We purify exosomes from cell culture medium for therapy developers, and build the equipment that we place in their laboratories. We need a bench instrument that clarifies a batch through filter capsules and then concentrates it on a hollow-fibre cartridge.

1. Output: batches up to 30 L. Clarify at 0.5 L/min; circulate through the fibres at 1 L/min.
2. Single-use set, already chosen: two capsules 62 x 130 mm and one 50 x 58 mm, in series; a cartridge with a 46 mm body, 332 mm over its ports; silicone tube 4.8 x 8 mm; two pressure sensors. Bags stand outside. The instrument itself must never touch the product. One person loads the set from the front without tools.
3. Pressure at the fibres adjustable from 0.3 to 0.7 bar at full flow. The filters stand 2 bar, which must not be passed even if software fails.
4. IEC 61010-1. Opening the front stops the pumps without software. One person must still be able to vent capsules and set pressure under flow.
5. A split tube may spill 0.75 L. Catch it, and keep it off the electrics.
6. Bench space 750 wide, 600 deep, 700 mm high, closed, with the set in place. At most 35 kg.
7. With the front open, 50 N pressed down on its outer edge must not tip the instrument.
8. 100 to 240 V through a C14 inlet; rooms up to 30 °C; wiped daily with 70% alcohol.
9. 60 a year. Build cost under €6,500 without the set; tooling under €15,000 in all.
10. The maker is a general instrument builder with machining, sheet metal, welding, routing and several kinds of 3D printing. Suppliers offer moulding, casting, extrusion, forming, rubber, springs, electronics and coating.

# The design

**What the brief turns into**

Thirty litres at 0.5 L/min is an hour of pumping. Only the set may be wetted, so the drives must act from outside it. The pumps see about 1.5 bar at worst, if I put the hardware limit there. At 60 a year, €15,000 of tooling rules out injection moulds for the large pieces.

| Choice | Taken | Weighed | Why it loses |
|---|---|---|---|
| Moving liquid | Squeezed tube | Single-use diaphragm heads; gas pressure | Heads add a wetted part to every set; gas can't circulate liquid through the fibres |
| Rollers | Three | Two | Two need an arc of 180° or more; a bed that wraps further than that can't lift off |
| Drive | Direct | 5:1 gearbox | At 600 rpm the motor would turn at 3,000, where a stepper has little torque |
| Bay | One formed shell | Folded and welded sheet | Seams to dress and wipe |
| Front | Side-hinged door | Lift-up door | Needs struts to hold its 5.5 kg up |

**Three rollers under a lifting bed**

Each head has three 13 mm rollers on a 12 mm radius. The bed's arc is 124°, just over the 120° between rollers, so one roller always shuts the tube. The gap of 2.4 mm squeezes two 1.6 mm walls by a quarter; under load the bed gives back 0.3 mm.

The tube's bore has 18.1 mm² and runs at 16.9 mm radius: 18.1 x 2π x 16.9 = 1.9 mL a turn, less what the rollers displace. I estimate 1.7 mL, which gives 0.5 L/min at 300 rpm and 1 L/min at 600.

Two cam levers shut the bed and stand 0.8 mm past dead centre, so the tube's own force keeps them shut. Opened, they let a spring lift the bed by 12.5 mm. That opens an 11 mm slit over the cover for the 8 mm tube, with no tool. One lever alone pushes 33.8 mm off centre. At a friction of 0.3 the bed jams if guided over less than 2 x 0.3 x 33.8 = 20 mm; its two posts are guided over 32 mm open and 45 mm shut.

**Driving from the dry side**

Pumping at 1.5 bar takes 0.15 N/mm² x 1,700 mm³ / 2π = 0.04 N m. The closed-loop NEMA 23 motor gives about 0.95 N m at 300 rpm and 0.63 at 600. That leaves 0.59 N m for flexing the tube at the faster pump, which needs a test. There is no brake, as the pinched tube holds the liquid.

A 6 mm aluminium carrier behind the bay holds both pumps. One 24 mm bore locates head and motor mount alike. A slotted coupling joins the shafts, and a lip seal runs on it. What passes the seal drains through a weep under the head. The rotor's bearings are stainless and sealed, because a split tube wets them.

**Fitting the filters into 480 x 400 mm**

The cartridge's 332 mm sets the bay's height. It stands at the left, the pumps are in the middle and the capsules at the right. Open acetal rings snap round each filter, and a peg takes its weight. A screw clamp on the return line sets the pressure at the fibres; six turns of 0.75 mm pitch close it.

A pan under the bay pulls out forward. Up to its overflow holes it is about 17 mm deep: 386 x 138 x 17 mm = 0.9 L.

**A door that stops the pumps**

The door weighs an estimated 5.5 kg and hangs on two 4 mm stainless arms, the lower of which bears it. With 50 N on the door's edge, that arm carries 105 N at 67.5 mm from its support. Bending is 105 x 67.5 / (30 x 4²/6) = 89 MPa, well under the steel's yield of about 205. The arm's twist adds 36 MPa of shear.

Pot magnets hold the door shut. Two reed switches, one in each channel of a safety relay, cut the drivers' 24 V when it opens. For venting, a key switch and a hold-to-run switch in series bridge them. The hold switch works half pressed; letting go or squeezing stops the pumps.

**Pressure without software**

Both sensors must read 0.25 to 1.8 V to hold a limit relay in, which drops out above 1.5 bar or with a broken lead. The firmware acts earlier: it slows a pump from 0.8 bar and stops it at 1.2.

**What the main pieces are made of**

| Pieces | Material | Process and what it asks |
|---|---|---|
| Base | Galvanised steel DX51D | Laser, brake; left bare as the earth |
| Front frame, deck | Steel DC01 | Laser, brake; inside bends of one thickness |
| Hood, rear cover, tray | Aluminium 5052-H32 | Laser, brake; the hood's corners are rolled |
| Liner, pan | ABS V0 | Vacuum-formed; draft and rounded floors |
| Surround | ABS V0 | Routed from plate |
| Door frame; pane | ABS; PC | Routed |
| Carrier; mounts, hinge blocks | Aluminium 6061-T6 | Laser, bored; milled |
| Head housing, cover, bed | PPSU | Milled; stands alcohol |
| Clips, levers, guides, valve | Acetal | Milled or turned |
| Tube clips, sensor holder | PA12 | Printed from powder |
| Rollers, pins, shafts, couplings | Stainless 303 | Turned |
| Rotor plates, hinge arms | Stainless 304 | Laser, reamed |
| Door seals | EPDM | Extruded, mitred |

Motors, drivers, 200 W supply, relay, touch computer, switches, bearings and fan are bought.

**Lines and leads**

Tubes pass two slotted guides in the rim, under swinging keepers. They end beside the left wall and in front of the deck, in valved plugs. No coupling lies over the roof. Three tubes do, and a split there runs past the pan. They must pass the lower guide or stay in the bay; the room for that has to be worked out. No cable crosses the door's hinge. The incoming earth has a stud to itself.

If 100 W stays inside, the fan's free flow of 64 m³/h warms by 100 / (0.0178 x 1.2 x 1,005) = 4.7 K. At half that flow it is 9 K.

**Building and servicing**

1. Fit the electrics to the base, then the front frame, deck and pan.
2. Screw on surround and liner as one unit.
3. Bolt the carrier with both drives in behind, then fit clips and heads from the front.
4. Hang the door, and dowel its arms from above while the hood is off.
5. Close hood and rear cover.

A head comes off with two screws. The door leaf comes off its hinged bar with five.

**Check against the brief**

| Need | Verdict |
|---|---|
| 1 Flows | 0.5 and 1 L/min by estimate, so 30 L clarify in 60 min; flows, time on the fibres and tube life to be tested |
| 2 Set | Met as long as no tube splits: only the set is wetted, and it is loaded without tools |
| 3 Pressure | Limit set at 1.5 bar, under 2; its action and the 0.3 to 0.7 bar setting to be tested |
| 4 Safety | Door stop and set-up mode are hard-wired; one person reaches hold switch and valve, 0.54 m apart; conformity to be tested |
| 5 Spill | Missed for the tubes on the roof, and for the front lines' last 14 mm, which must end over the pan's bowl; under the bay, the pan holds 0.9 L; splashes and shaft seal to be tested |
| 6 Size | About 640 x 525 x 605 mm with key, stop button and lines; whether mains plug and bags' sockets fit the 75 mm left in depth must be worked out |
| 6 Mass | About 30 kg estimated; to be weighed |
| 7 Tipping | Estimated to lift at about 80 N; to be tested |
| 8 Supply | C14 inlet met; the supply is noted for 115 or 230 V, so one rated for 100 to 240 V must be chosen, then tested |
| 8 Heat, alcohol | To be tested, above all on ABS and the pane |
| 9 Cost | Not costed; build and tooling must be priced before release. Formed, routed and folded pieces instead of moulds, and direct drive, serve it |

Still open:
- After a split tube, medium stays in the head's cradle until the head is taken off and rinsed. It needs a drain, which isn't in the model yet.
- The door's seal stops splashes only, as the tube notches pass under it; if a jet gets out there, they need covers.
- Screen and switches are in the right wall, which must stay within reach; the buyer has yet to say if that side is free.

The open door is no handhold: someone who leans on it can pass 80 N. A label on its inner face, which the operator sees once it is open, warns of it. Whether that is enough is for the risk assessment; if not, the front feet must move forward.

The model below still has its tubes on the roof, front lines that end past the pan's bowl, and pump heads without a drain. I can't release it for building until these are put right.

design.py (build123d, millimetres) builds the pieces and their assembly, and ends with product, the parts list, where each made piece names the folder of its shop programs. Its other words: bodies: what moves as one, the first standing still; joins: how the copies of a body hold; joints: a tree, each at 0 in the pose drawn; holds_by: the pair that keeps a setting, or hand, or load; flexible: thin and springy; stops: copies that meet at the end of a range; springs: their two ends; cables: drawn only; order: each copy with the way it comes from, and how far; show: about six seconds of the product at work; comes_out: pulls right out; tube: a soft hose that may be pinched shut; bends: pressed aside as the other moves; in_place: wound, tied or threaded where it sits; yearly: how many are made in a year; spec: the ratings, loads, sizes and flows of such a product; drives: what moves each axis. Part 1 of 5:

FILE: design.py
"""Exosome harvester: a bench cabinet whose bay holds two peristaltic pumps, three clarifying capsules in series and a hollow-fibre cartridge."""

import math

from build123d import *


# ---------------------------------------------------------------- cabinet: y = 0 is the rim of the bay, x = 0 its middle
LEFT, RIGHT, TOP, CORNER = -278, 302, 561, 22
MIDDLE = (LEFT + RIGHT) / 2
SURROUND, BACK = 30, 350  # depth of the frame round the bay, and of the cabinet
BASE_Z = 17  # underside of the base, on its feet
DECK_Z = 76
DECK_FRONT = -112
SHEET, FRAME_T, FLANGE = 1.5, 2.5, 24  # sheet pieces; the front frame, which bears the door at its stop; height of a flange
KNEE = 2 * SHEET  # every bend has an inside radius of one thickness
FRAME_BACK = SURROUND + FRAME_T
SCREW_LINE = 14  # from a flange's root to its screws
SKIRT_Z, COVER_LAP, EAVE = 106, 20, 12  # the base's rear wall; the rear cover laps down over it, and the hood runs on past both
WELL_X, WELL_W, WELL_FRONT = 9, 402, -10
CHUTE_Z = 66  # the deck's front is open up to here, for the pan and the lines
PAN_Y, PAN_H, PAN_BOWL_W, PAN_BOWL_Y, PAN_R, PAN_DRAFT, PAN_FILLET = (-126, SURROUND), 28, 388, (-116, 24), 15, 3, 5  # the well is a pan of 0.9 L that pulls out
PAN_WALL, PAN_SHEET = 2.2, 3  # the wall after forming, and the sheet before
OVERFLOWS, OVERFLOW_D, OVERFLOW_PITCH, OVERFLOW_DROP = 5, 5, 60, 6  # a full pan runs over at the front, past the base's edge
CLEAR_M4, CLEAR_M5, CLEAR_ST29, CLINCH_M3, CLINCH_M4, CLINCH_M6, STANDOFF_HOLE = 4.5, 5.5, 3.2, 4.2, 5.4, 8.7, 4.2
M4_DEPTH, ST22_PILOT, CLIP_PILOT, INSERT_HOLE, HEAD_ROOM = 13, (1.7, 6.5), (2.7, 8), (6, 11), (8, 3)  # blind holes: diameter and depth

BAY_W, BAY_H, BAY_D, BAY_R, BAY_Z = 480, 400, 80, 22, 320
BAY_DRAFT, BAY_FILLET = 2.6, 8
LINER, LINER_SHEET = 2.9, 4  # the wall after forming, and the sheet before
BAND, BAND_START, BAND_ROUND = 18, -232, 3  # the blue band along the top and the right side
SURROUND_PILOT, SURROUND_PILOT_L, GUIDE_PILOT = 3.3, 20, 2.3  # holes for tapping screws
NOTCH_X, NOTCH_W, NOTCH_D, NOTCH_R = 9, 138, 18, 17
NOTCH_EASE = 0.6  # the surround's notch is this much wider a side than the liner's back
TONGUE = NOTCH_W + 8  # the liner's width where it crosses the band
SURROUND_SCREWS = [(-260, 114), (-260, 512), (272, 170), (272, 470), (-158, 535), (170, 535), (-158, 98), (170, 98)]
CARRIER_POSTS = [(x, z) for x in (-256, 256) for z in (190, 440)]
CARRIER_T, CARRIER_W, CARRIER_Z = 6, 532, (162, 458)
CARRIER_Y = BAY_D + LINER
CARRIER_BACK = CARRIER_Y + CARRIER_T
CARRIER_WINDOWS = [(-145, 310, 96, 110), (180, 328, 120, 70), (-55, 214, 130, 44), (215, 400, 50, 40)]  # x, z, width, height
POST_D, POST_L = 12, CARRIER_Y - FRAME_BACK

# ---------------------------------------------------------------- door
PIVOT_X, PIVOT_Y = -266, -35
DOOR_OPEN, DOOR_STOP = 85, 100
DOOR_GAP, DOOR_T, DOOR_Z, DOOR_R = 4, 40, (80, 555), 16
DOOR_NOTCH = 90  # length of the cut-outs in which the hinge arms lie
BROW_X, BROW_Z = -226, (545, 548)  # the tip of the top edge, which runs on over the upper arm
WINDOW_X, WINDOW_Z, WINDOW_STEP, WINDOW_DEPTH = (-236, 234), (125, 515), 12, 24
PANE_T, PANE_LAP = 3, 10
DOOR_SEAL_X, DOOR_SEAL_Z, DOOR_SEAL_H = (-256, 251), (107, 533), 5
SEAL_SCREWS = [(DOOR_SEAL_X[0] + 11.2, BAY_Z + side * 50) for side in (-1, 1)]  # their heads hold the seal's foot on the hinged side, where the rim wipes it
STILE_W, STILE_R, STILE_SCREWS, STILE_SEAT, STILE_PILOT_L = 20, 1, (102, 118, 313, 508, 524), (9, 8), 15  # the metal bar along the hinged edge
ARM_X, ARM_W, ARM_T, ARM_Z = -215, 30, 4, (86, 536)
ARM_BEND_Y, ARM_BEND_R, ARM_EYE = -16, 16, 9
ARM_TAIL, ARM_ROWS, ARM_SPREAD, ARM_DOWEL, ARM_DOWEL_L = 130, (98, 122), 7, 5, 16  # behind the bay, where a driver reaches them from above
ARM_SCREWS, ARM_DOWELS = ([(ARM_X + side * ARM_SPREAD, y) for side, y in zip(sides, ARM_ROWS)] for sides in ((-1, 1), (1, -1)))  # the dowels set the door's axis
BLOCK_W, BLOCK_H, BLOCK_BAR, BLOCK_STEM, BLOCK_PITCH, BLOCK_DROP = 96, 14, 20, 34, 82, 4.5  # a T under each arm; its screws lie this far below the arm
HINGE_PIN, HINGE_COLLAR, HINGE_PLAY = 8, 1, 0.6
DOOR_SEATS = (ARM_Z[0] + ARM_T + 2 * HINGE_COLLAR, ARM_Z[1] - 2 * HINGE_COLLAR - HINGE_PLAY)
DOOR_PIN_R, DOOR_PIN_ANGLE = 26, 104  # the stop pins, seen from the pivot with the door shut
DOOR_PIN_D, DOOR_PIN_L, DOOR_PIN_IN, ARM_NOTCH = 6, 20, 14, (9, 12)
MAGNETS = [(273, 530), (273, 115)]
COLLAR_D, COLLAR_H, COLLAR_EDGE, MAGNET_D, MAGNET_H = 38, 14, 1, 32, 8
MAGNET_SUNK = 1  # this gap brings a magnet's 72 N down to about 16: the two hold three times what the seal pushes, and a hand opens them
MAGNET_CUP, STRIKE_D, STRIKE_T, STRIKE_SEAT = MAGNET_D + 0.1, 36, 3, 43
REEDS, REED_L, REED_SEAT = [(275, 410), (275, 230)], 25, 6.1  # one for each channel of the safety relay
DOOR_MAGNET_D, DOOR_MAGNET_H, DOOR_MAGNET_SEAT = 10, 5, 10.1
HANDLE_X, HANDLE_Z, HANDLE_PITCH, HANDLE_D, HANDLE_REACH, HANDLE_R = 275, 320, 128, 10, 38, 20
HANDLE_THREAD, HANDLE_BORE, HANDLE_SEAT = 12, 10, 30  # its M5 threads, and their screws' counterbores
LABEL_AT, LABEL_W, LABEL_H, LABEL_T = (277, HANDLE_Z), 36, 100, 0.2  # on the inner face, between the handle's screws

# ---------------------------------------------------------------- pump head: X right, Y up, Z out of its mounting face
PUMPS = {"upper": (12, 413), "lower": (-14, 293)}
GASKET, GASKET_SET, HEAD_FOOT = 1.5, 1, 10  # foam, squeezed by a third when the head's feet stand on the liner
HEAD_Y = BAY_D - GASKET_SET
HEAD_W, HEAD_BOTTOM, HEAD_R = 78, -29.5, 20
ROOF, ROOF_SLOPE, ROOF_R = 18.6, 32, 12  # the cover's two sloping edges: distance from the axis, slope, crest
PLATE_Z, PAD_Z, COVER_Z, FACE_Z = 10, 21, 45, 57  # back plate, bed's pads, cover's back and front
PLATE_TOP, PLATE_R, CRADLE_TOP, CRADLE_X, CAVITY_R = 48, 15, -8, 33, 20
SPIGOT_D, SPIGOT_H, SHAFT_HOLE = 24, 7, 13
HEAD_SCREWS = [(-28, -12.5), (28, -12.5)]
HEAD_FEET = [*HEAD_SCREWS, (-27, 27), (27, 27)]
HEAD_SCREW_BORE, HEAD_SCREW_SEAT, KEY_WAY = 7.5, 6, (7.5, 11.5, 3)
COVER_EDGE, BED_EDGE, PANEL_H = 2, 1.5, 1
COVER_DOWELS, COVER_DOWEL, DOWEL_IN = [(-13, -23.5), (13, -23.5)], 3, 7  # the cover slides on their plain halves
LOZENGE_R, LOZENGE_X, LOZENGE_END, LOZENGE_H, PEG_D, PEG_H = 15, 16.5, 6, 2, 5, 2.5
TAG_Y, TAG_L, TAG_W, TAG_T = -21, 24, 6.5, 1
BADGE_Y, BADGE_R, BADGE_SWEEP = 24.5, 19.5, 104
MAIN_BEARING, ROLLER_BEARING = (8, 16, 5), (4, 9, 4)  # 688-2RS and 684-2RS, stainless, as a split tube wets them: bore, outside, width
MAIN_SEAT, ROLLER_SEAT = MAIN_BEARING[1] - 0.03, ROLLER_BEARING[1] - 0.01  # pressed, and shut in between two shoulders
JOURNAL_PRESS, END_FLOAT = 0.005, 0.3  # journals are k5; the front bearing's seat is this much deeper than the bearing
ROLLERS, ROLLER_D, ROLLER_BORE, ROLLER_CIRCLE, ROLLER_L, ROLLER_Z = 3, 13, 7.5, 12, 26, 14.5
CHEEK_D, CHEEK_T, CHEEK_Z, CHEEK_SEAT, PRESS = 33, 3, (11, 41), 9, 0.04  # the rotor's two plates
SHAFT_D, SHAFT_ENDS, TANG, TANG_L = 10, (-15.5, 53), 4, 8
TUBE_D, TUBE_BORE, TUBE_Z = 8, 4.8, 29  # size 25 pump tube
OCCLUSION = 2.4  # from roller to bed: two walls of 1.6, less a quarter; the bed gives 0.3 of it back under load
BED_R, WRAP, LEAD_R = ROLLER_CIRCLE + ROLLER_D / 2 + OCCLUSION, 62, 18
TUBE_R = BED_R - TUBE_D / 2
LEAD_X = (TUBE_R + LEAD_R) * math.sin(math.radians(WRAP))
LEAD_Y = (TUBE_R + LEAD_R) * math.cos(math.radians(WRAP)) - LEAD_R  # the tube leaves the head at this height
PAD_Y = LEAD_Y + TUBE_D / 2
PLAY, LEAD_IN = 0.2, 0.4  # between pieces that pass each other; chamfer at the mouth of a seat
CAM_FLOOR, CORE_W, CORE_TOP, CORE_R = 20, 32, 53, 4.2
RAMP, MOUTH = 3.5, 1  # slopes on the bed's step and on its front edge, which lead the tube in
SHOULDER, DOME_Y, DOME_R, BED_FACE = 32, 28, 27.3, 54
CROWN_R, CROWN_SWEEP, CROWN_TOOTH, RUN_OUT = (22, 30.5), 70, (7, 58, 3.2), 40
HEEL_W, HEEL_Y, HEEL_R = CORE_W - 2 * PLAY, (22, 43), 1.8  # the bed's heel carries the posts, and rides in a fork of the back plate
FORK_W, FORK_Y, FORK_R = CORE_W + PLAY, 20, 3.2
GUIDE_POST_X, GUIDE_POST_Z, GUIDE_POST_D, GUIDE_POST_L, GUIDE_POST_IN = 12, PLATE_Z / 2, 4, 65, 18  # guided over 45 shut and 32 open, so that one lever alone can't jam the bed
POST_SEAT, POST_BORE = GUIDE_POST_D - 0.03, GUIDE_POST_D + 0.1  # pressed in the heel, sliding in the plate
SPRING_SEAT, SPRING_IN_PLATE, SPRING_IN_HEEL = 6.4, 7, 18
SPRING_D, SPRING_WIRE, SPRING_FREE, SPRING_COILS = 6, 0.7, 47, 26  # 11 N shut and 4 N open, for a bed of 1.5 N
SPRING_FITTED = SPRING_IN_PLATE + HEEL_Y[0] - FORK_Y + SPRING_IN_HEEL
LEVER_PIVOT, LEVER_PIN, LEVER_OPEN = (33, 36.5), 4, 100  # the bed rises 12.5, which opens the slit over the cover to 11
LEVER_PIN_L, LEVER_PIN_IN, LEVER_PIN_PLAY, KNURL_PRESS = 32, 23, 0.06, 0.1  # knurled in the back plate; the lever turns on the rest
LEVER_W = COVER_Z - PLATE_Z - 3 * PLAY
LEVER_OUTSIDE, LEVER_OUTSIDE_R, LEVER_INSIDE_R, LEVER_TAB, LEVER_TAB_R = (5, DOME_Y), 33, 26.5, (24, 56), 3.4
NOSE_R, OVER_CENTRE = 3.5, 0.8  # the cam bears this far past its dead centre
LEVER_STOP_D, LEVER_STOP_ANGLE = 3, 37  # one pin stops the lever both shut and open
LEVER_STOP = Vector(0, DOME_Y) + Vector(LEVER_INSIDE_R - LEVER_STOP_D / 2, 0).rotate(Axis.Z, LEVER_STOP_ANGLE)
BED_LIFT = LEVER_PIVOT[1] - CAM_FLOOR - LEVER_OUTSIDE_R - (Vector(LEVER_OUTSIDE) - Vector(LEVER_PIVOT)).dot(Vector(1, 0).rotate(Axis.Z, LEVER_OPEN - 90))
RETAINER_T, RETAINER_Y, RETAINER_TRAVEL = 5.8, (-23, -1.5), 1  # a sprung jaw, which slides this far either way
RETAINER_W, RETAINER_Z = COVER_Z - PAD_Z - PLAY, (PAD_Z + COVER_Z) / 2
VEE, VEE_R, VEE_BITE, VEE_GROOVE = 60, 1.7, 0.8, (2.5, 5)  # a groove parts the V into two blades, which bite this far into the tube
RETAINER_SCREW, RETAINER_SHOULDER, RETAINER_THREAD = -18, (4, 6), 8  # its height; the shoulder's diameter and length; depth of the M3
JAW_SPRING_D, JAW_SPRING_WIRE, JAW_SPRING_FITTED, JAW_SPRING_FREE, JAW_SPRING_COILS = 3, 0.5, 7.5, 9.5, 8  # 9 N wedge the tube between V and bed with 26 N in all
JAW_SPRING_Y, JAW_SPRING_SEAT = RETAINER_SCREW + RETAINER_SHOULDER[0] / 2, JAW_SPRING_D + 0.2
MOUNT_W, MOUNT_L, MOUNT_SPIGOT, MOUNT_LIP = 58, 35, 2, 2
WEEP_D, WEEP_R = 3, 17.5  # what passes the shaft seal drains back into the bay, under the head
COUPLING_D, COUPLING_L, COUPLING_Y, COUPLING_BORE, COUPLING_SCREW = 16, 33, 87.5, 19, 9.5
ENCODER_L = 18

# ---------------------------------------------------------------- filters, clips and guides: x, y, z and lean of each axis
CARTRIDGE, CARTRIDGE_D, CARTRIDGE_CLIPS = (-162, 44, 316, 0), 46, (71, -79)
CAP_D, CAP_Z, SIDE_PORT_Z, SIDE_PORT_X = 50, (92, 134), 114, 36
CAP_NUT_D, CAP_NUT_Z, END_PORT_Z = 56, (123, 140), 154
CAPSULES, CAPSULE_D, CAPSULE_L, CAPSULE_SEAM, CAPSULE_CLIP = [(125.5, 40, 377, 16.5), (161, 40, 252, 16.5)], 62, 130, -25, 14
VENT_X, VENT_BOSS, PORT_BOSS, BOSS_D = 22, 8, 12, (16, 10)  # a port's boss tapers from its root to its barb
CAPSULE_BEAD, FINAL_BEAD, BEAD_PROUD = 3.5, 2, 1  # the band at each side of a weld seam
NUB_D, NUB_H, NUB_DROP = 4, 1.5, 6.5  # a pip under the weld seam
FINAL, FINAL_D, FINAL_L, FINAL_SEAM, FINAL_CLIP, FINAL_BOSS = (75, 46, 212, 9), 50, 58, -2, -16, 6
BARB_L, BARB_BORE, TIE_AT = 12, 3.2, (3, 9)  # hose barbs for tube of 4.8 bore; the first and the second tie, from the tube's end
CLIP_W, CLIP_LIP, CLIP_FOOT, CLIP_SCREWS = 18, 3, 24, 14
CORD_D, CORD_PROUD, CORD_ROWS, CORD_END = 2.5, 0.7, (-5, 5), 13  # two silicone cords in each clip spread its arms, and grip with about 7 N; they end this many degrees before the lips
CORD_GROOVE, CORD_SAW = CORD_D - 0.2, 16  # the groove's width, and the diameter of its run-outs
CARTRIDGE_ARM, CAPSULE_ARM, FINAL_ARM = (2.5, 60), (3, 62), (3, 66)  # an arm's thickness, and half the angle that the clip leaves open
REST_D, REST_L, REST_TIP, REST_TAPER = 10, 26, 4, 6  # a peg under each filter bears its weight when it is full
GUIDE_X, GUIDE_Z, GUIDE_L, GUIDE_H, GUIDE_T = 9, (537, 104), 94, 26, 4
SLOTS, SLOT_W, SLOT_PITCH = (-11, 9, 29, 49), 7.6, 20
JAW_H, JAW_L, KEEPER_W, KEEPER_L, KEEPER_TAIL, KEEPER_T, KEEPER_SCREW = 8.5, 22, 7, 19, 4, 2, 6.5
KEEPER_SHOULDER, KEEPER_INSERT, KEEPER_GAP = (2.8, 3), (3, 5.5), 0.7  # the shoulder and the insert's hole: diameter and length; room for the wave washer
KEEPER_SUNK = KEEPER_SHOULDER[1] - KEEPER_T - KEEPER_GAP
GUIDE_SCREWS, GUIDE_SEAT = [(x - GUIDE_X, -4) for x in (SLOTS[0] - SLOT_PITCH, *SLOTS)], (6, 2.5)
SLIT_X, SLIT_W, SLIT_DEPTH = 3.9, 1.5, 4
SLOT_Y = NOTCH_D - GUIDE_T - TUBE_D / 2
TUBE_CLIP_H, TUBE_CLIP_L, TUBE_CLIP_FOOT, TUBE_CLIP_SOLE, TUBE_CLIP_STEM = 7, 9, 13, 1.5, 5
WALL_CLIP_STEM, WALL_CLIP_HOLE, WALL_CLIP_SEAT, WALL_CLIP_FLOOR = 7.5, 2.5, 4.6, 1  # the back wall's clips have a screw, sunk under the tube
WALL_CLIP_SCREW, SCREW_ROOM = (2.2, 6.5), 6  # and the carrier has a hole for its tip
WALL_CLIPS = {"link": (123, 285, 55), "permeate": (-59, 486, 55), "medium": (-42, 469, 225), "fine": (165, 361, 62), "feed": (28, 218, 88)}  # x, z, and the tube's heading up from the right
GLAND_AT, TEE, SENSOR_Z, BRANCH_CLIP_Z = (-88, 459), (-81, 58, 131), 202, 171
BRANCH_CLIP_H = BAY_D - TEE[1]
LINE_SENSOR_AT, LINE_SENSOR_TURN = (99, 459), 72  # the holder between the upper pump and the first capsule
HOLDER_L, HOLDER_H, HOLDER_SLOT, HOLDER_FLARE = 11, 12, 9, (2.7, 10.6)  # its jaws; they flare from this height over the tube's axis to this width
LINE_SENSOR_D, LINE_SENSOR_L, LINE_PLUG_D, LINE_PLUG_L = 10, 12, 5.4, 8  # the flow-through sensor in it, and the plug on its back
STEM_D, STEM_L, SOCKET_COLLAR = 8, 12, (10, 1)  # the panel socket in the holder's floor, M8 x 1
VALVE_AT, VALVE_REACH, VALVE_X, VALVE_W, KNOB_D, KNOB_H, KNOB_DISH = (-211, 344), 15, (-11, 8), 16, 15, 7, (8, 0.8)  # the screw clamp on the retentate line
VALVE_SLOT, VALVE_MOUTH, VALVE_R, VALVE_SCREWS = (12, 9), 6.5, 2.2, (-6.5, 3.5)  # room for the flattened tube, which slips in from the right
VALVE_THREAD, VALVE_PITCH, VALVE_NOSE, VALVE_RELIEF = 10, 0.75, (8.6, 3), 2  # M10 x 0.75
VALVE_SHUT, VALVE_TRAVEL = 3, 4.5  # the knob seats with this gap left for the tube's two walls, and stands this far above its seat
VALVE_STEM = VALVE_REACH + TUBE_D / 2 - VALVE_SHUT
LINE_Z, LINE_FAN, TOP_LINE_Y, TOP_LINE_PITCH, TOP_LINE_Z = 55, (-21, 24, 69), 125, 22, 470  # the lines end before the deck, and beside the left wall
LOOP_AT, LOOP_R = (-205, 158), 33  # on the roof the harvest line turns back to the small capsule, over the other two lines

# ---------------------------------------------------------------- dry compartment
TRAY_X, TRAY_Y, TRAY_SPACER, TRAY_FLANGE = (-255, 275), (92, 310), 10, 12
TRAY_Z = BASE_Z + 2 * SHEET + TRAY_SPACER
TRAY_SCREWS = [(x, y) for x in (-246, 266) for y in (185, 296)]
FEET = [(x, y) for x in (-248, 272) for y in (-96, 315)]
SUPPLY_AT, DRIVERS, RELAY_AT = (-128, 245), [(-180, 137), (-50, 137)], (70, 200)
DRIVER_PITCH, RELAY_PITCH = 112, 88
BOARD_AT, BOARD_L, BOARD_W, BOARD_T, BOARD_POST = (190, 200), 120, 80, 1.6, 8
BOARD_HOLES = [(x, y) for x in (-55, 55) for y in (-35, 35)]
BOARD_Z = TRAY_Z - SHEET + BOARD_POST
BOARD_PLUGS = {"supply": (-52, 14), "stop": (-52, -10), "upper": (-32, -33), "lower": (-10, -33), "sensor": (14, -33), "line": (36, -33), "screen": (32, 33), "fan": (-28, 33), "limit": (52, -6), "mode": (2, 33)}
SCREEN_AT, SCREEN_W, SCREEN_H, SCREEN_RIM, SCREEN_BEZEL, SCREEN_DEEP = (200, 400), 250, 176, 14, 8, 30
STOP_AT, GROMMET_AT = (240, 47), (274, 42)  # the stop button is in the deck's front, under the operator's right hand
CONTROLS_Z, CONTROLS_PITCH = 260, 80  # under the screen, from the front: enabling switch, reset button, key switch
FAN_AT, INLET_AT, TOOTHED_T, CABLE_CLIP_H = (12, 400), (60, 58), 0.5, 5
BOOT_L, BOOT_WALL, BOOT_MOUTH, BOOT_STRETCH = 54, 1.8, (11, 36), 1.5
VENT_SLOT, VENT_PITCH, VENT_L, VENTS_AT, VENT_COUNT = 5, 9, 60, (-130, 150), 20

ACETAL, FIRE_ABS, EPDM, STEEL, GALVANISED = "acetal (POM)", "ABS V0", "rubber EPDM", "steel DC01", "galvanised steel DX51D"
STAINLESS, TURNED, FERRITIC, ALLOY, SHEET_ALLOY = "stainless steel 304", "stainless steel 303", "stainless steel 430", "aluminium 6061-T6", "aluminium 5052-H32"

LOW = (Align.CENTER, Align.CENTER, Align.MIN)
HIGH = (Align.CENTER, Align.CENTER, Align.MAX)
UP, DOWN, FORWARD, REARWARD, RIGHTWARD, LEFTWARD = (0, 0, 1), (0, 0, -1), (0, -1, 0), (0, 1, 0), (1, 0, 0), (-1, 0, 0)

# ---------------------------------------------------------------- bought units, as sold
# stepper motor NEMA 23
MOTOR_S = 56.4  # side of the square flange
MOTOR_L = 76  # body length behind the flange's face
MOTOR_P = 47.14  # pitch of the four screw holes
MOTOR_HOLE = 5.1  # screw hole: thread's diameter (NEMA 8 to 17, tapped) or through hole (23, 34)
MOTOR_DEEP = 5  # depth of the screw hole
MOTOR_PILOT = 38.1  # centring boss's diameter
MOTOR_PH = 1.6  # centring boss's height
MOTOR_D = 8  # shaft diameter
MOTOR_SL = 21  # shaft's length from the flange's face
MOTOR_FLAT = 7.5  # from the flat, or the keyway's floor, to the shaft's far side; equal to D if round
MOTOR_CUT = 8  # width of the flat or keyway
MOTOR_CL = 15  # length of the flat or keyway from the shaft's end
MOTOR_FRONT = 5  # front end cap's thickness
MOTOR_REAR = 14  # rear end cap's thickness
MOTOR_CH = 4  # chamfer of the four corners
MOTOR_HEAD = 4.8  # room cut in the corners for screw heads, radius; 0 if the holes are tapped
MOTOR_WIRE = 1.5  # lead's outer diameter

# power supply
PSU_L = 215  # length
PSU_W = 115  # width
PSU_H = 30  # height
PSU_HOLES = [[-75.0, -25.0], [-75.0, 25.0], [75.0, -25.0], [75.0, 25.0]]  # threaded holes in the base, x and y
PSU_THREAD = 4  # their thread
PSU_SCREW_IN = 4  # how deep a screw may enter the base
PSU_ENDS = 9  # screw terminals
PSU_PITCH = 9.5  # terminals, centre to centre
PSU_STEP = 17  # length of the terminals' end
PSU_VENTS = [23, 12]  # ventilation holes along and across
PSU_VENT_X = -8.5  # middle of the ventilation holes
PSU_FAN = []  # fan diameter; none if it cools by itself

# mains inlet
INLET_W = 50  # overall width
INLET_H = 51.5  # overall height
INLET_CORE = 31  # width of the flange without its screw lugs
INLET_T = 3  # flange thickness
INLET_CUT_W = 27.5  # cut-out width
INLET_CUT_H = 47.5  # cut-out height
INLET_CUT_R = 2  # largest corner radius of the cut-out
INLET_SCREWS = [-20, 20]  # screws from the middle, along x
INLET_SCREW = 3.4  # screw hole, countersunk for M3
INLET_INLET_Y = -13.5  # middle of the inlet from the middle of the cut-out
INLET_FUSE_Y = [0.3]  # middle of the fuse drawer; none without a fuse
INLET_SWITCH_Y = 14  # middle of the switch
INLET_TILT = 9  # the rocker's tilt to either side
INLET_BEHIND = 24  # depth of the body behind the panel's outside
INLET_TAB = 4.8  # tab width, 0.8 thick
INLET_TAB_L = 8  # tab length

# fan
FAN_S = 80  # side of the square frame
FAN_T = 25  # depth of the frame
FAN_P = 71.5  # pitch of the four screw holes
FAN_HOLE = 4.3  # screw hole
FAN_FL = 4  # thickness of each of the two flanges
FAN_BORE = 76.4  # air duct's inner diameter
FAN_HUB = 35  # rotor hub's diameter
FAN_BLADES = 7  # blades
FAN_ARMS = 4  # struts that hold the motor
FAN_ARM = 3  # depth of the struts
FAN_WIRE = 1.4  # lead's outer diameter

# emergency stop
STOP_D = 22  # threaded body in the hole
STOP_COLLAR = 29.5  # collar diameter
STOP_COLLAR_H = 11  # collar height
STOP_HEAD = 40  # mushroom head diameter
STOP_HEAD_H = 19  # head height
STOP_RISE = 39  # head's top above the panel, without a key
STOP_TRAVEL = 5  # travel to the latch
STOP_KEY_D = 0  # lock barrel in the head, 0 for twist release
STOP_PANEL = 2  # panel thickness that it is drawn for
STOP_MAX_PANEL = 5  # thickest panel
STOP_NUT = 29  # fixing ring diameter
STOP_NUT_H = 6  # fixing ring height
STOP_DEEP = 47  # depth behind the panel's front, without solder tabs
STOP_BLOCK_W = 10  # width of one contact block
STOP_BLOCK_L = 38  # length of the contact blocks
STOP_BLOCKS = 2  # contact blocks side by side
STOP_SCREW = 5.5  # head of a terminal screw, turned from behind (0: solder tabs)
STOP_TERM_W = 0  # solder tab's width (0: screw terminals)
STOP_TERM_T = 0  # solder tab's thickness
STOP_TERM_L = 0  # solder tab's length

# reset button
RESET_BARREL = 16  # barrel thread, major diameter
RESET_HEAD = 18  # head diameter
RESET_HEAD_H = 2  # head height
RESET_BUTTON = 12  # button diameter
RESET_RAISE = 0.3  # how far the button stands above the head
RESET_TRAVEL = 2.5  # button travel
RESET_THREAD_L = 15  # threaded length behind the panel's front
RESET_DEPTH = 26  # depth behind the panel's front, without the tabs
RESET_TABS = [[-4.0, 0], [0, 0], [4.0, 0]]  # tabs' places, x and y
RESET_TAB_L = 7  # tab length
RESET_NUT = 18  # nut across flats
RESET_PANEL = 2  # panel thickness for which the nut is drawn
RESET_RING = []  # diameter of the light ring, on lit sizes

# enabling switch
HOLD_HEAD = 20  # head diameter; barrel, tabs' length and nut are as on the reset button
HOLD_HEAD_H = 8  # head height
HOLD_BUTTON = 14  # button diameter
HOLD_RISE = 15  # button's top above the panel
HOLD_ON = 3  # travel to the middle position, where both contacts are closed
HOLD_TRAVEL = 5  # travel to the third position, where they are open again
HOLD_TABS = (6, 6)  # pitch of its four tabs, x and y

# key switch
KEY_BARREL = 22  # threaded body in the hole
KEY_BARREL_L = 16  # its length behind the panel's front
KEY_NOTCH = (3.2, 12.95)  # the hole's notch: width, and its end from the centre
KEY_BEZEL = 30  # bezel diameter
KEY_RIM = 9  # bezel height above the panel
KEY_FACE = 19  # diameter of the turning part in the bezel
KEY_TALL = 42  # highest point above the panel
KEY_TURN = 90  # from run, left of upright, to set-up
KEY_PANEL = 2  # panel thickness that the nut is drawn for
KEY_NUT_H = 5  # fixing ring height
KEY_GROOVE = (0.6, 2, 13.5)  # for the contacts' latches: depth, width, and its far side behind the panel's front
KEY_LATCH = (1.2, 6, 7, 0.5)  # thickness, width, length and barb
KEY_BLOCKS = 3  # contact blocks, side by side
KEY_BLOCK_W = 10  # their pitch
KEY_BLOCK_L = 40  # their length
KEY_DEPTH = 45  # depth behind the panel's front, without wires

# levelling foot
FOOT_M = 6  # thread diameter, M
FOOT_PITCH = 1  # thread pitch
FOOT_STUD = 30  # length of thread above the hexagon
FOOT_D = 30  # base diameter
FOOT_H = 17  # height from the floor to the hexagon's top
FOOT_RIM = 3.2  # height of the base's rim
FOOT_AF = 8  # hexagon for the spanner, across flats
FOOT_HEX = 4  # height of the hexagon
FOOT_BALL = 9  # ball diameter
FOOT_PAD = 0  # thickness of the rubber pad under the base, 0 for none

# cable gland
GLAND_D = 12  # entry thread, major diameter
GLAND_TL = 8  # length of the entry thread, from the hexagon
GLAND_RING = 1  # sealing ring under the hexagon, squeezed
GLAND_S = 15  # spanner size of body and dome nut
GLAND_H = 21  # height above the panel, tightened
GLAND_HEX = 5.0  # top of the body's hexagon above the panel
GLAND_NECK = 12.4  # neck inside the dome nut
GLAND_SEAL = 9.8  # outside of the seal
GLAND_CMAX = 7  # thickest cable
GLAND_NS = 18  # spanner size of the locknut
GLAND_NT = 5  # thickness of the locknut
GLAND_PANEL = 2  # panel between sealing ring and locknut, as drawn

# grommet
GROMMET_HOLE = 8  # hole in the panel
GROMMET_BORE = 5  # bore, for the cable
GROMMET_OD = 12  # flange diameter
GROMMET_F = 1.5  # flange thickness, each side

# shaft seal
SEAL_D = 16  # shaft diameter
SEAL_OD = 30  # outer diameter, of the housing's bore
SEAL_W = 7  # width
SEAL_DUST = 0  # dust lips: 0 for type A, 1 for type AS

# door bush
BUSH_BORE = 8  # shaft diameter
BUSH_OD = 10  # housing bore
BUSH_L = 10  # length in all, flange included
BUSH_FLANGE = 15  # flange diameter
BUSH_T = 1  # flange thickness
BUSH_CH = 0.8  # length of the lead-in outside

# ring terminal
LUG_HOLE = 4.3  # hole in the ring
LUG_B = 8.5  # ring's outer diameter
LUG_T = 0.8  # ring thickness
LUG_F = 7.8  # from the stud's axis to the sleeve
LUG_H = 10.5  # sleeve length
LUG_BARREL = 4.0  # barrel's outer diameter; its bore is BARREL - 2 T
LUG_BARRELL = 4.8  # barrel length
LUG_SLEEVE = 4.9  # sleeve diameter before crimping


# ================================================================ places
def facing(at, way, across=None):
    """A place whose Z points that way, and whose X lies as near to across as it can."""
    way = Vector(way).normalized()
    across = Vector(across or (RIGHTWARD if abs(way.X) < 0.95 else REARWARD))
    return Location(Plane(origin=Vector(at), x_dir=across - way * across.dot(way), z_dir=way))


def front(x, y, z):
    """A place with X to the right, Y up and Z toward the operator."""
    return facing((x, y, z), FORWARD)


def leaning(x, y, z, lean):
    return Location((x, y, z), (0, lean, 0))


def behind(place, depth):
    """The place at the far side of that much metal, turned over: where a nut sits."""
    return place * Location((0, 0, -depth), (180, 0, 0))


def sides(rows):
    return [facing((x, y, z), way) for x, way in ((LEFT, LEFTWARD), (RIGHT, RIGHTWARD)) for y, z in rows]


def hood_row(y):
    return sides([(y, z) for z in (120, 300, 480)]) + [facing((MIDDLE + x, y, TOP), UP) for x in (-160, 160)]


def across_base(y, z, way):
    return [facing((MIDDLE + x, y, z), way) for x in (-160, 0, 160)]


# The screws of the chassis, each where its head bears
HOOD_TO_FRAME, HOOD_TO_REAR = hood_row(SURROUND + SCREW_LINE), hood_row(BACK - SCREW_LINE)
HOOD_TO_BASE, DECK_TO_BASE = (sides([(y, BASE_Z + SCREW_LINE) for y in ys]) for ys in ((110, 270), (-80, 0)))
FRAME_TO_BASE, REAR_TO_BASE = across_base(SURROUND + SCREW_LINE, BASE_Z + SHEET + FRAME_T, UP), across_base(BACK, SKIRT_Z - COVER_LAP / 2, REARWARD)
CHASSIS_SCREWS = {"frame": FRAME_TO_BASE, "deck": DECK_TO_BASE, "hood": HOOD_TO_FRAME + HOOD_TO_BASE, "rear": HOOD_TO_REAR + REAR_TO_BASE}
TRAY_TO_BASE = [Location((x, y, TRAY_Z)) for x, y in TRAY_SCREWS]
UNIT_SCREWS = [Location((x + side * DRIVER_PITCH / 2, y, TRAY_Z)) for x, y in DRIVERS for side in (-1, 1)] + [Location((RELAY_AT[0], RELAY_AT[1] + side * RELAY_PITCH / 2, TRAY_Z)) for side in (-1, 1)]
SUPPLY_SCREWS = [facing((SUPPLY_AT[0] + x, SUPPLY_AT[1] + y, TRAY_Z - SHEET), DOWN) for x, y in PSU_HOLES]
BOARD_POSTS = [Location((BOARD_AT[0] + x, BOARD_AT[1] + y, TRAY_Z - SHEET)) for x, y in BOARD_HOLES]
CLINCH_NUTS = {
    "Base": [behind(p, 2 * SHEET) for p in HOOD_TO_BASE + DECK_TO_BASE + REAR_TO_BASE] + [behind(p, SHEET + FRAME_T) for p in FRAME_TO_BASE] + [behind(p, TRAY_Z - BASE_Z) for p in TRAY_TO_BASE],
    "Front frame": [behind(p, SHEET + FRAME_T) for p in HOOD_TO_FRAME],
    "Rear cover": [behind(p, 2 * SHEET) for p in HOOD_TO_REAR],
    "Tray": [behind(p, SHEET) for p in UNIT_SCREWS],
}
EARTH_STUDS = {  # the sheet, the stud's foot on its inner face, and how its lugs are turned; the incoming earth is alone on its stud
    "inlet": ("Base", Pos(160, 328, BASE_Z + SHEET), (180,)),
    "rear bonds": ("Base", Pos(196, 328, BASE_Z + SHEET), (25, -25)),
    "cover": ("Rear cover", front(200, BACK - SHEET, 150), (90,)),
    "side bonds": ("Base", Pos(286, 220, BASE_Z + SHEET), (90, -90)),
    "hood": ("Hood", facing((RIGHT - SHEET, 300, 150), LEFTWARD, DOWN), (0,)),
    "frame": ("Front frame", facing((245, FRAME_BACK, 95), REARWARD), (0,)),
}
SCREEN = facing((RIGHT, *SCREEN_AT), RIGHTWARD)
HOLD, RESET, KEY = (facing((RIGHT, SCREEN_AT[0] + k * CONTROLS_PITCH, CONTROLS_Z), RIGHTWARD) for k in (-1, 0, 1))
STOP, GROMMET = facing((STOP_AT[0], DECK_FRONT, STOP_AT[1]), FORWARD, UP), front(GROMMET_AT[0], SURROUND, GROMMET_AT[1])
SCREEN_HOLES = [(x * (SCREEN_W - SCREEN_RIM) / 2, y * (SCREEN_H - SCREEN_RIM) / 2) for x in (-1, 1) for y in (-1, 1)]
FAN = front(FAN_AT[0], BACK - SHEET, FAN_AT[1])
FAN_HOLES = [FAN * Pos(x * FAN_P / 2, y * FAN_P / 2) for x in (-1, 1) for y in (-1, 1)]
INLET = facing((INLET_AT[0], BACK - SHEET, INLET_AT[1]), REARWARD, UP)
INLET_HOLES = [INLET * Pos(x, 0) for x in INLET_SCREWS]
PAN = Pos(WELL_X, 0, BASE_Z + SHEET + PAN_H)
VALVE = Pos(VALVE_AT[0], BAY_D - VALVE_REACH, VALVE_AT[1])
BLOCK_SCREWS = [(ARM_X + side * BLOCK_PITCH / 2, z - BLOCK_DROP) for z in ARM_Z for side in (-1, 1)]
MOTOR_HOLES = [(x * MOTOR_P / 2, y * MOTOR_P / 2) for x in (-1, 1) for y in (-1, 1)]
HEADS = [front(x, HEAD_Y, z) for x, z in PUMPS.values()]
FILTER_CLIPS = [leaning(*CARTRIDGE) * Pos(0, 0, z) for z in CARTRIDGE_CLIPS] + [leaning(*c) * Pos(0, 0, CAPSULE_CLIP) for c in CAPSULES] + [leaning(*FINAL) * Pos(0, 0, FINAL_CLIP)]
FILTER_ENDS = [(CARTRIDGE, CAP_NUT_Z[1]), *((capsule, CAPSULE_L / 2) for capsule in CAPSULES), (FINAL, FINAL_L / 2)]
RESTS = [(p.X, p.Z) for axis, end in FILTER_ENDS for p in [(leaning(*axis) * Pos(0, 0, -end - REST_D / 2)).position]]
CLIP_HOLES = [(p.X, p.Z) for clip in FILTER_CLIPS for side in (-1, 1) for p in [(clip * Pos(side * CLIP_SCREWS / 2, 0, 0)).position]] + RESTS + [(VALVE_AT[0] + x, VALVE_AT[1]) for x in VALVE_SCREWS]
WALL_CLIP_SCREWS = [(x, z) for x, z, _ in WALL_CLIPS.values()] + [(TEE[0], BRANCH_CLIP_Z)]
WEEPS = [(x, z - WEEP_R) for x, z in PUMPS.values()]
GUIDE_HOLES = [(GUIDE_X + x, z + y) for z in GUIDE_Z for x, y in GUIDE_SCREWS]
JAWS = [x - GUIDE_X - SLOT_PITCH / 2 for x in SLOTS]
SLITS = [x + side * SLIT_X for x in JAWS for side in (-1, 1)]
BLOCK_ENDS = [facing((side * BLOCK_PITCH / 2, 0, -BLOCK_DROP), FORWARD) for side in (-1, 1)]


# ================================================================ chassis: built about the foot of the bay's middle
def between(xs, zs, radius=0):
    """A rectangle from one x to another and from one height to another."""
    with BuildSketch() as sketch:
        with Locations((sum(xs) / 2, sum(zs) / 2)):
            Rectangle(xs[1] - xs[0], zs[1] - zs[0])
        if radius:
            fillet(sketch.vertices(), radius)
    return sketch.sketch


def cabinet_outline(bottom, inset=0, foot=0):
    """The cabinet as seen from the front, that much smaller."""
    with BuildSketch() as sketch:
        add(between((LEFT + inset, RIGHT - inset), (bottom, TOP - inset)))
        if foot:
            fillet(sketch.vertices().group_by(Axis.Y)[0], foot)
        fillet(sketch.vertices().group_by(Axis.Y)[-1], CORNER - inset)
    return sketch.sketch


def flange(start, end, out, up, height=FLANGE, sheet=SHEET):
    """A bend and its leg. start and end lie on the outer face of the web, where the bend begins."""
    start, end, knee = Vector(start), Vector(end), 2 * sheet
    with BuildPart() as lip:
        with BuildSketch(Plane(origin=start, x_dir=out, z_dir=Vector(out).cross(Vector(up)))):
            with Locations((0, knee)):
                Circle(knee)
                Circle(sheet, mode=Mode.SUBTRACT)
            Rectangle(knee, knee, align=Align.MIN, mode=Mode.INTERSECT)
            with Locations((sheet, knee)):
                Rectangle(sheet, height - knee, align=Align.MIN)
        extrude(amount=(end - start).length, dir=(end - start).normalized())
    return lip.part


def punches(places, d):
    """Round holes through a sheet that lies at or just under each place."""
    return [Solid.make_cylinder(d / 2, 4 * SHEET, Plane(place).offset(-2.5 * SHEET)) for place in places]


def stud_holes(sheet):
    return punches([place for name, place, _ in EARTH_STUDS.values() if name == sheet], 4)


def mouths(piece, d, z):
    """The rims of the round holes of that diameter, at that height."""
    return piece.edges().filter_by(GeomType.CIRCLE).filter_by(lambda e: abs(2 * e.radius - d) < 0.001 and abs(e.arc_center.Z - z) < 0.001 and e.is_closed)


def bulkhead(y, way, sheet, foot=None):
    """A wall that fills the hood, with flanges that point that way; one that ends at the height of foot has none there."""
    inset = SHEET + 2 * sheet
    left, right, floor, top = LEFT + inset, RIGHT - inset, foot or BASE_Z + inset, TOP - inset
    with BuildPart() as wall:
        extrude(Plane.XZ.offset(-y) * cabinet_outline(floor, inset), sheet, dir=way)
        add(flange((left + CORNER, y, top), (right - CORNER, y, top), UP, way, sheet=sheet))
        if not foot:
            add(flange((left + CORNER, y, floor), (right - CORNER, y, floor), DOWN, way, sheet=sheet))
        for x, out in ((left, LEFTWARD), (right, RIGHTWARD)):
            add(flange((x, y, floor + FLANGE), (x, y, top - CORNER), out, way, sheet=sheet))
    return wall.part


def make_base():
    xs, ys = (LEFT + SHEET + KNEE, RIGHT - SHEET - KNEE), (DECK_FRONT + SHEET + PLAY, BACK - SHEET - KNEE)
    with BuildPart() as base:
        extrude(Plane.XY.offset(BASE_Z) * between(xs, ys), SHEET)
        for x, out in zip(xs, (LEFTWARD, RIGHTWARD)):
            add(flange((x, ys[0], BASE_Z), (x, ys[1] - PLAY, BASE_Z), out, UP))
        add(flange((xs[0] + PLAY, ys[1], BASE_Z), (xs[1] - PLAY, ys[1], BASE_Z), REARWARD, UP, SKIRT_Z - BASE_Z))
        add(punches(CLINCH_NUTS["Base"], CLINCH_M4) + punches(INLET_HOLES, CLINCH_M3) + stud_holes("Base"), mode=Mode.SUBTRACT)
        with BuildSketch(Plane.XY.offset(BASE_Z)):
            with Locations(*FEET):
                Circle(CLINCH_M6 / 2)
        extrude(amount=SHEET, mode=Mode.SUBTRACT)
        with BuildSketch(Plane(INLET)):
            RectangleRounded(INLET_CUT_W, INLET_CUT_H, INLET_CUT_R)  # IEC 60320 C14 with switch and fuse
        extrude(amount=-SHEET, mode=Mode.SUBTRACT)
    return base.part


def make_front_frame():
    with BuildPart() as frame:
        add(bulkhead(SURROUND, REARWARD, FRAME_T))
        with BuildSketch(Plane.XZ.offset(-SURROUND)):
            with Locations((0, BAY_Z)):
                RectangleRounded(BAY_W + 7, BAY_H + 7, BAY_R + 3.5)
            with Locations(*[(ARM_X, z + ARM_T / 2) for z in ARM_Z]):
                RectangleRounded(ARM_W + 2, ARM_T + 1, 0.8)
            with Locations(*SURROUND_SCREWS, *BLOCK_SCREWS, *CARRIER_POSTS):
                Circle(CLEAR_M4 / 2)
            with Locations(*REEDS):
                Circle(5)
            with Locations(GROMMET_AT):
                Circle(GROMMET_HOLE / 2)
        extrude(amount=-FRAME_T, mode=Mode.SUBTRACT)
        add(punches(CLINCH_NUTS["Front frame"], CLINCH_M4) + punches(FRAME_TO_BASE, CLEAR_M4) + stud_holes("Front frame"), mode=Mode.SUBTRACT)
    return frame.part


def make_rear_cover():
    with BuildPart() as cover:
        add(bulkhead(BACK, FORWARD, SHEET, SKIRT_Z - COVER_LAP))
        with BuildSketch(Plane.XZ.offset(-BACK)):
            with Locations(VENTS_AT):
                with GridLocations(VENT_PITCH, 0, VENT_COUNT, 1):
                    SlotOverall(VENT_L, VENT_SLOT, rotation=90)
            for k in range(8):
                x = (k - 3.5) * VENT_PITCH
                with Locations((FAN_AT[0] + x, FAN_AT[1])):
                    SlotOverall(round(2 * math.sqrt((FAN_BORE / 2) ** 2 - x**2)), VENT_SLOT, rotation=90)
        extrude(amount=SHEET, mode=Mode.SUBTRACT)
        add(punches(CLINCH_NUTS["Rear cover"], CLINCH_M4) + punches(FAN_HOLES + REAR_TO_BASE, CLEAR_M4) + stud_holes("Rear cover"), mode=Mode.SUBTRACT)
    return cover.part


def make_hood():
    with BuildPart() as hood:
        with BuildSketch(Plane.XZ.offset(-SURROUND)):
            add(cabinet_outline(BASE_Z))
            add(cabinet_outline(BASE_Z, SHEET), mode=Mode.SUBTRACT)
        extrude(amount=BACK + EAVE - SURROUND, dir=REARWARD)
        with BuildSketch(Plane(SCREEN)):
            RectangleRounded(SCREEN_W - 2 * SCREEN_RIM + 1, SCREEN_H - 2 * SCREEN_RIM + 1, 3)
            with Locations(*SCREEN_HOLES):
                Circle(CLEAR_M4 / 2)
        extrude(amount=-SHEET, mode=Mode.SUBTRACT)
        with BuildSketch(Plane(KEY)):
            Circle((KEY_BARREL + 0.3) / 2)
            Rectangle(*KEY_NOTCH, align=(Align.CENTER, Align.MIN))
        extrude(amount=-SHEET, mode=Mode.SUBTRACT)
        add(punches(HOOD_TO_FRAME + HOOD_TO_REAR + HOOD_TO_BASE, CLEAR_M4) + punches([HOLD, RESET], RESET_BARREL + 0.2) + stud_holes("Hood"), mode=Mode.SUBTRACT)
    return hood.part


def make_deck():
    xs, ys = (LEFT + KNEE, RIGHT - KNEE), (DECK_FRONT + KNEE, SURROUND)
    with BuildPart() as deck:
        with BuildSketch(Plane.XY.offset(DECK_Z)):
            add(between(xs, ys))
            add(between((WELL_X - WELL_W / 2, WELL_X + WELL_W / 2), (WELL_FRONT, BACK), 8), mode=Mode.SUBTRACT)
        extrude(amount=-SHEET)
        add(flange((xs[0] + PLAY, ys[0], DECK_Z), (xs[1] - PLAY, ys[0], DECK_Z), FORWARD, DOWN, DECK_Z - BASE_Z))
        for x, out in zip(xs, (LEFTWARD, RIGHTWARD)):
            add(flange((x, ys[0] + PLAY, DECK_Z), (x, ys[1], DECK_Z), out, DOWN, DECK_Z - BASE_Z))
        chute = between((WELL_X - WELL_W / 2, WELL_X + WELL_W / 2), (0, CHUTE_Z), 8)
        extrude(Plane.XZ.offset(-DECK_FRONT) * chute, -SHEET, mode=Mode.SUBTRACT)
        add(punches(DECK_TO_BASE, CLEAR_M4) + punches([STOP], STOP_D + 0.3), mode=Mode.SUBTRACT)
    return deck.part


def pan_room(more):
    """The room in the pan, that much larger all round; Z = 0 is its rim."""
    with BuildPart() as room:
        with BuildSketch():
            add(between((-PAN_BOWL_W / 2 - more, PAN_BOWL_W / 2 + more), (PAN_BOWL_Y[0] - more, PAN_BOWL_Y[1] + more), PAN_R + more))
        extrude(amount=PAN_H - PAN_WALL + more, dir=DOWN, taper=PAN_DRAFT)
        fillet(room.edges().group_by(Axis.Z)[0], PAN_FILLET + more)
    return room.part


def pan_outline():
    return between((1 - WELL_W / 2, WELL_W / 2 - 1), PAN_Y, 8)


OVERFLOW_HOLES = [facing(((k - (OVERFLOWS - 1) / 2) * OVERFLOW_PITCH, PAN_BOWL_Y[0] - PAN_WALL, -OVERFLOW_DROP), FORWARD) for k in range(OVERFLOWS)]


def make_well():
    with BuildPart() as well:
        extrude(pan_outline(), -PAN_WALL)
        add(pan_room(PAN_WALL))
        add(pan_room(0), mode=Mode.SUBTRACT)
        with Locations(*OVERFLOW_HOLES):
            Cylinder(OVERFLOW_D / 2, 2 * PAN_WALL, align=HIGH, mode=Mode.SUBTRACT)
    return well.part


def make_tray():
    ys, under = (TRAY_Y[0] + KNEE, TRAY_Y[1] - KNEE), TRAY_Z - SHEET
    with BuildPart() as tray:
        extrude(Plane.XY.offset(under) * between(TRAY_X, ys), SHEET)
        for y, out in zip(ys, (FORWARD, REARWARD)):
            add(flange((TRAY_X[0], y, under), (TRAY_X[1], y, under), out, UP, TRAY_FLANGE))
        add(punches(TRAY_TO_BASE + SUPPLY_SCREWS, CLEAR_M4) + punches(CLINCH_NUTS["Tray"], CLINCH_M4) + punches(BOARD_POSTS, STANDOFF_HOLE), mode=Mode.SUBTRACT)
    return tray.part

def make_control_board():
    with BuildPart() as board:
        with BuildSketch():
            Rectangle(BOARD_L, BOARD_W)
            with Locations(*BOARD_HOLES):
                Circle(1.6, mode=Mode.SUBTRACT)
        extrude(amount=BOARD_T)
    return board.part


# ================================================================ bay: X right, Y up from the floor, Z toward the operator
def notch_room(more, ease=0, ends=(DECK_Z - 10, TOP + 10)):
    """The channel that crosses the rim at the top and at the bottom, that much wider and deeper."""
    with BuildPart() as room:
        with BuildSketch(Plane.XZ.offset(-ends[0])):
            with Locations((NOTCH_X, 0)):
                RectangleRounded(NOTCH_W + 2 * (more + ease), 2 * (NOTCH_D + more), NOTCH_R + more)
        extrude(amount=ends[0] - ends[1])
        split(bisect_by=Plane.XY, keep=Keep.BOTTOM)
    return room.part


def bay_room(more):
    """The room of the bay and its notches, that much larger all round."""
    with BuildPart() as room:
        with BuildSketch():
            with Locations((0, BAY_Z)):
                RectangleRounded(BAY_W + 2 * more, BAY_H + 2 * more, BAY_R + more)
        extrude(amount=BAY_D + more, dir=DOWN, taper=BAY_DRAFT)
        fillet(room.edges().group_by(Axis.Z)[0], BAY_FILLET + more)
        add(notch_room(more))
    return room.part


def rim_outline(more=0):
    """The white rim: it runs out to the top at the hinge and at the notch, and elsewhere stops at the band."""
    with BuildSketch() as rim:
        add(between((LEFT - 30, RIGHT - BAND + more), (DECK_Z - 30, TOP - BAND + more), 6 + more))
        add(between((LEFT - 30, BAND_START + more), (BAY_Z, TOP + 30)))
        add(between((NOTCH_X - TONGUE / 2 - more, NOTCH_X + TONGUE / 2 + more), (BAY_Z, TOP + 30)))
        fillet([v for v in rim.vertices() if abs(v.Y - (TOP - BAND + more)) < 0.01 and LEFT < v.X < NOTCH_X + TONGUE], 3.2 - more)
        add(cabinet_outline(DECK_Z), mode=Mode.INTERSECT)
    return rim.sketch


def arm_slots(play):
    with BuildSketch() as slots:
        with Locations(*[(ARM_X, z + ARM_T / 2) for z in ARM_Z]):
            SlotOverall(ARM_W + ARM_T + play, ARM_T + play)
    return slots.sketch


def liner_holes():
    """Middle, diameter and depth behind the rim of each round hole in the liner."""
    heads = [(x + dx, z + dz) for x, z in PUMPS.values() for dx, dz in HEAD_SCREWS]
    screws = [(p, CLEAR_M5, depth) for points, depth in ((heads + CLIP_HOLES + WEEPS, BAY_D), (GUIDE_HOLES, NOTCH_D), (MAGNETS, 0)) for p in points]
    pilots = [(p, ST22_PILOT[0], BAY_D) for p in WALL_CLIP_SCREWS]
    return [(p, SPIGOT_D + 2, BAY_D) for p in PUMPS.values()] + [(GLAND_AT, GLAND_D + 0.2, BAY_D), (LINE_SENSOR_AT, STEM_D + 0.2, BAY_D)] + screws + pilots


def make_liner():
    with BuildPart() as liner:
        extrude(rim_outline(), -LINER)
        add(bay_room(LINER))
        add(bay_room(0), mode=Mode.SUBTRACT)
        extrude(cabinet_outline(DECK_Z), -2 * BAY_D, mode=Mode.INTERSECT)
        with BuildSketch():
            for at, d, _ in liner_holes():
                with Locations(at):
                    Circle(d / 2)
            add(arm_slots(1))
        extrude(amount=-2 * BAY_D, mode=Mode.SUBTRACT)
    return liner.part


def make_surround():
    with BuildPart() as surround:
        extrude(cabinet_outline(DECK_Z), -SURROUND)
        fillet(surround.edges().group_by(Axis.Z)[-1].sort_by(Axis.Y)[1:], BAND_ROUND)
        extrude(rim_outline(PLAY), -LINER, mode=Mode.SUBTRACT)
        add(notch_room(LINER + PLAY, NOTCH_EASE), mode=Mode.SUBTRACT)
        with BuildSketch():
            with Locations((0, BAY_Z)):
                RectangleRounded(BAY_W + 8, BAY_H + 8, BAY_R + 4)
            add(arm_slots(3))
            with Locations(*GUIDE_HOLES):
                Circle(GUIDE_PILOT / 2)
        extrude(amount=-SURROUND, mode=Mode.SUBTRACT)
        with Locations(*[(x, z, -LINER) for x, z in MAGNETS]):
            Hole(INSERT_HOLE[0] / 2, INSERT_HOLE[1])  # for a heat-set insert M5
        with Locations(Location((0, 0, -SURROUND), (180, 0, 0))):  # from behind
            with Locations(*[(x, -z) for x, z in SURROUND_SCREWS]):
                Hole(SURROUND_PILOT / 2, SURROUND_PILOT_L)
            with Locations(*[(x, -z) for x, z in CARRIER_POSTS + BLOCK_SCREWS]):
                Hole(HEAD_ROOM[0] / 2, HEAD_ROOM[1])  # room for the heads on the front frame
            with Locations(*[(x, -z) for x, z in REEDS]):
                Hole(REED_SEAT / 2, REED_L)
    return surround.part


def make_carrier():
    with BuildPart() as carrier:
        with BuildSketch():
            add(between((-CARRIER_W / 2, CARRIER_W / 2), CARRIER_Z, 10))
            for x, z, w, h in CARRIER_WINDOWS:
                with Locations((x, z)):
                    RectangleRounded(w, h, 10, mode=Mode.SUBTRACT)
            with Locations(*[(x, CARRIER_Z[1]) for x, _ in (GLAND_AT, LINE_SENSOR_AT)]):
                RectangleRounded(40, 40, 10, mode=Mode.SUBTRACT)
            with Locations(*WEEPS):
                Circle(WEEP_D / 2, mode=Mode.SUBTRACT)
            with Locations(*WALL_CLIP_SCREWS):
                Circle(SCREW_ROOM / 2, mode=Mode.SUBTRACT)
            with Locations(*CARRIER_POSTS, *CLIP_HOLES):
                Circle(CLEAR_M4 / 2, mode=Mode.SUBTRACT)
            with Locations(*PUMPS.values()):
                Circle(SPIGOT_D / 2, mode=Mode.SUBTRACT)
                with Locations(*HEAD_SCREWS, *MOTOR_HOLES):
                    Circle(2, mode=Mode.SUBTRACT)  # M4
        extrude(amount=CARRIER_T)
        chamfer(mouths(carrier, SPIGOT_D, CARRIER_T), LEAD_IN)
    return carrier.part


def turned(profile):
    """A piece revolved about Z from its half section: radius and height."""
    with BuildPart() as piece:
        with BuildSketch(Plane.XZ):
            Polygon(*profile, align=None)
        revolve(axis=Axis.Z)
    return piece.part


def make_carrier_post():
    with BuildPart() as post:
        Cylinder(POST_D / 2, POST_L, align=LOW)
        chamfer(post.edges().filter_by(GeomType.CIRCLE), LEAD_IN)
        with Locations((0, 0, POST_L), Location((0, 0, 0), (180, 0, 0))):
            Hole(2, M4_DEPTH)  # M4
    return post.part


def cord_sweep(radius, opening):
    """An arc round the back of a clip, from behind one lip to behind the other."""
    return Edge.make_circle(radius, Plane.XY, opening + CORD_END - 90, 270 - opening - CORD_END)


def groove_way(d, opening):
    return cord_sweep(d / 2 + CORD_D - CORD_PROUD - CORD_SAW / 2, opening)


def filter_clip(d, reach, wall, opening):
    """An open ring that springs over a filter, on a foot that reaches the back wall at +Y."""
    inner, outer = d / 2, d / 2 + wall
    mouth = [Vector(0, -1).rotate(Axis.Z, side * opening) for side in (-1, 1)]
    with BuildPart() as clip:
        with BuildSketch() as ring:
            Circle(outer)
            Rectangle(CLIP_FOOT, reach, align=(Align.CENTER, Align.MIN))
            fillet([v for v in ring.vertices() if abs(abs(v.X) - CLIP_FOOT / 2) < 0.01 and v.Y < reach - 1], 4.5)
            Circle(inner, mode=Mode.SUBTRACT)
            Polygon((0, 0), *[way * 2 * d for way in mouth], align=None, mode=Mode.SUBTRACT)
            with Locations(*[way * (inner + CLIP_LIP) for way in mouth]):
                Circle(CLIP_LIP)  # round lips lead the filter in
            fillet([v for v in ring.vertices() if abs(Vector(v).length - outer) < 0.01 and v.Y < 0], 4.5)
        extrude(amount=CLIP_W / 2, both=True)
        with BuildSketch(*[Plane.XY.offset(z) for z in CORD_ROWS]):
            SlotArc(groove_way(d, opening), CORD_SAW)
        extrude(amount=CORD_GROOVE / 2, both=True, mode=Mode.SUBTRACT)
        with Locations(*[facing((side * CLIP_SCREWS / 2, reach, 0), REARWARD) for side in (-1, 1)]):
            Hole(CLIP_PILOT[0] / 2, CLIP_PILOT[1])
    return clip.part


def clip_cord(d, opening):
    way = cord_sweep(d / 2 + CORD_D / 2 - CORD_PROUD, opening)
    with BuildPart() as cord:
        with BuildSketch(Plane(origin=way @ 0, z_dir=way % 0)):
            Circle(CORD_D / 2)
        sweep(path=way)
    return cord.part


def make_cartridge_clip():
    return filter_clip(CARTRIDGE_D, BAY_D - CARTRIDGE[1], *CARTRIDGE_ARM)


def make_capsule_clip():
    return filter_clip(CAPSULE_D, BAY_D - CAPSULES[0][1], *CAPSULE_ARM)


def make_final_clip():
    return filter_clip(FINAL_D, BAY_D - FINAL[1], *FINAL_ARM)


def make_cartridge_cord():
    return clip_cord(CARTRIDGE_D, CARTRIDGE_ARM[1])


def make_capsule_cord():
    return clip_cord(CAPSULE_D, CAPSULE_ARM[1])


def make_final_cord():
    return clip_cord(FINAL_D, FINAL_ARM[1])


REST_PROFILE = [(0, 0), (REST_D / 2, 0), (REST_D / 2, REST_L - REST_TAPER), (REST_TIP / 2, REST_L), (0, REST_L)]


def make_filter_rest():
    """Its taper lifts a filter that is offered too low."""
    with BuildPart() as rest:
        add(turned(REST_PROFILE))
        with Locations(Location((0, 0, 0), (180, 0, 0))):
            Hole(CLIP_PILOT[0] / 2, CLIP_PILOT[1])
    return rest.part


VALVE_TOP, VALVE_FEET = facing((0, -VALVE_REACH, 0), FORWARD), [facing((x, VALVE_REACH, 0), REARWARD) for x in VALVE_SCREWS]
VALVE_ARM = VALVE_REACH + TUBE_D / 2 - VALVE_SLOT[1]
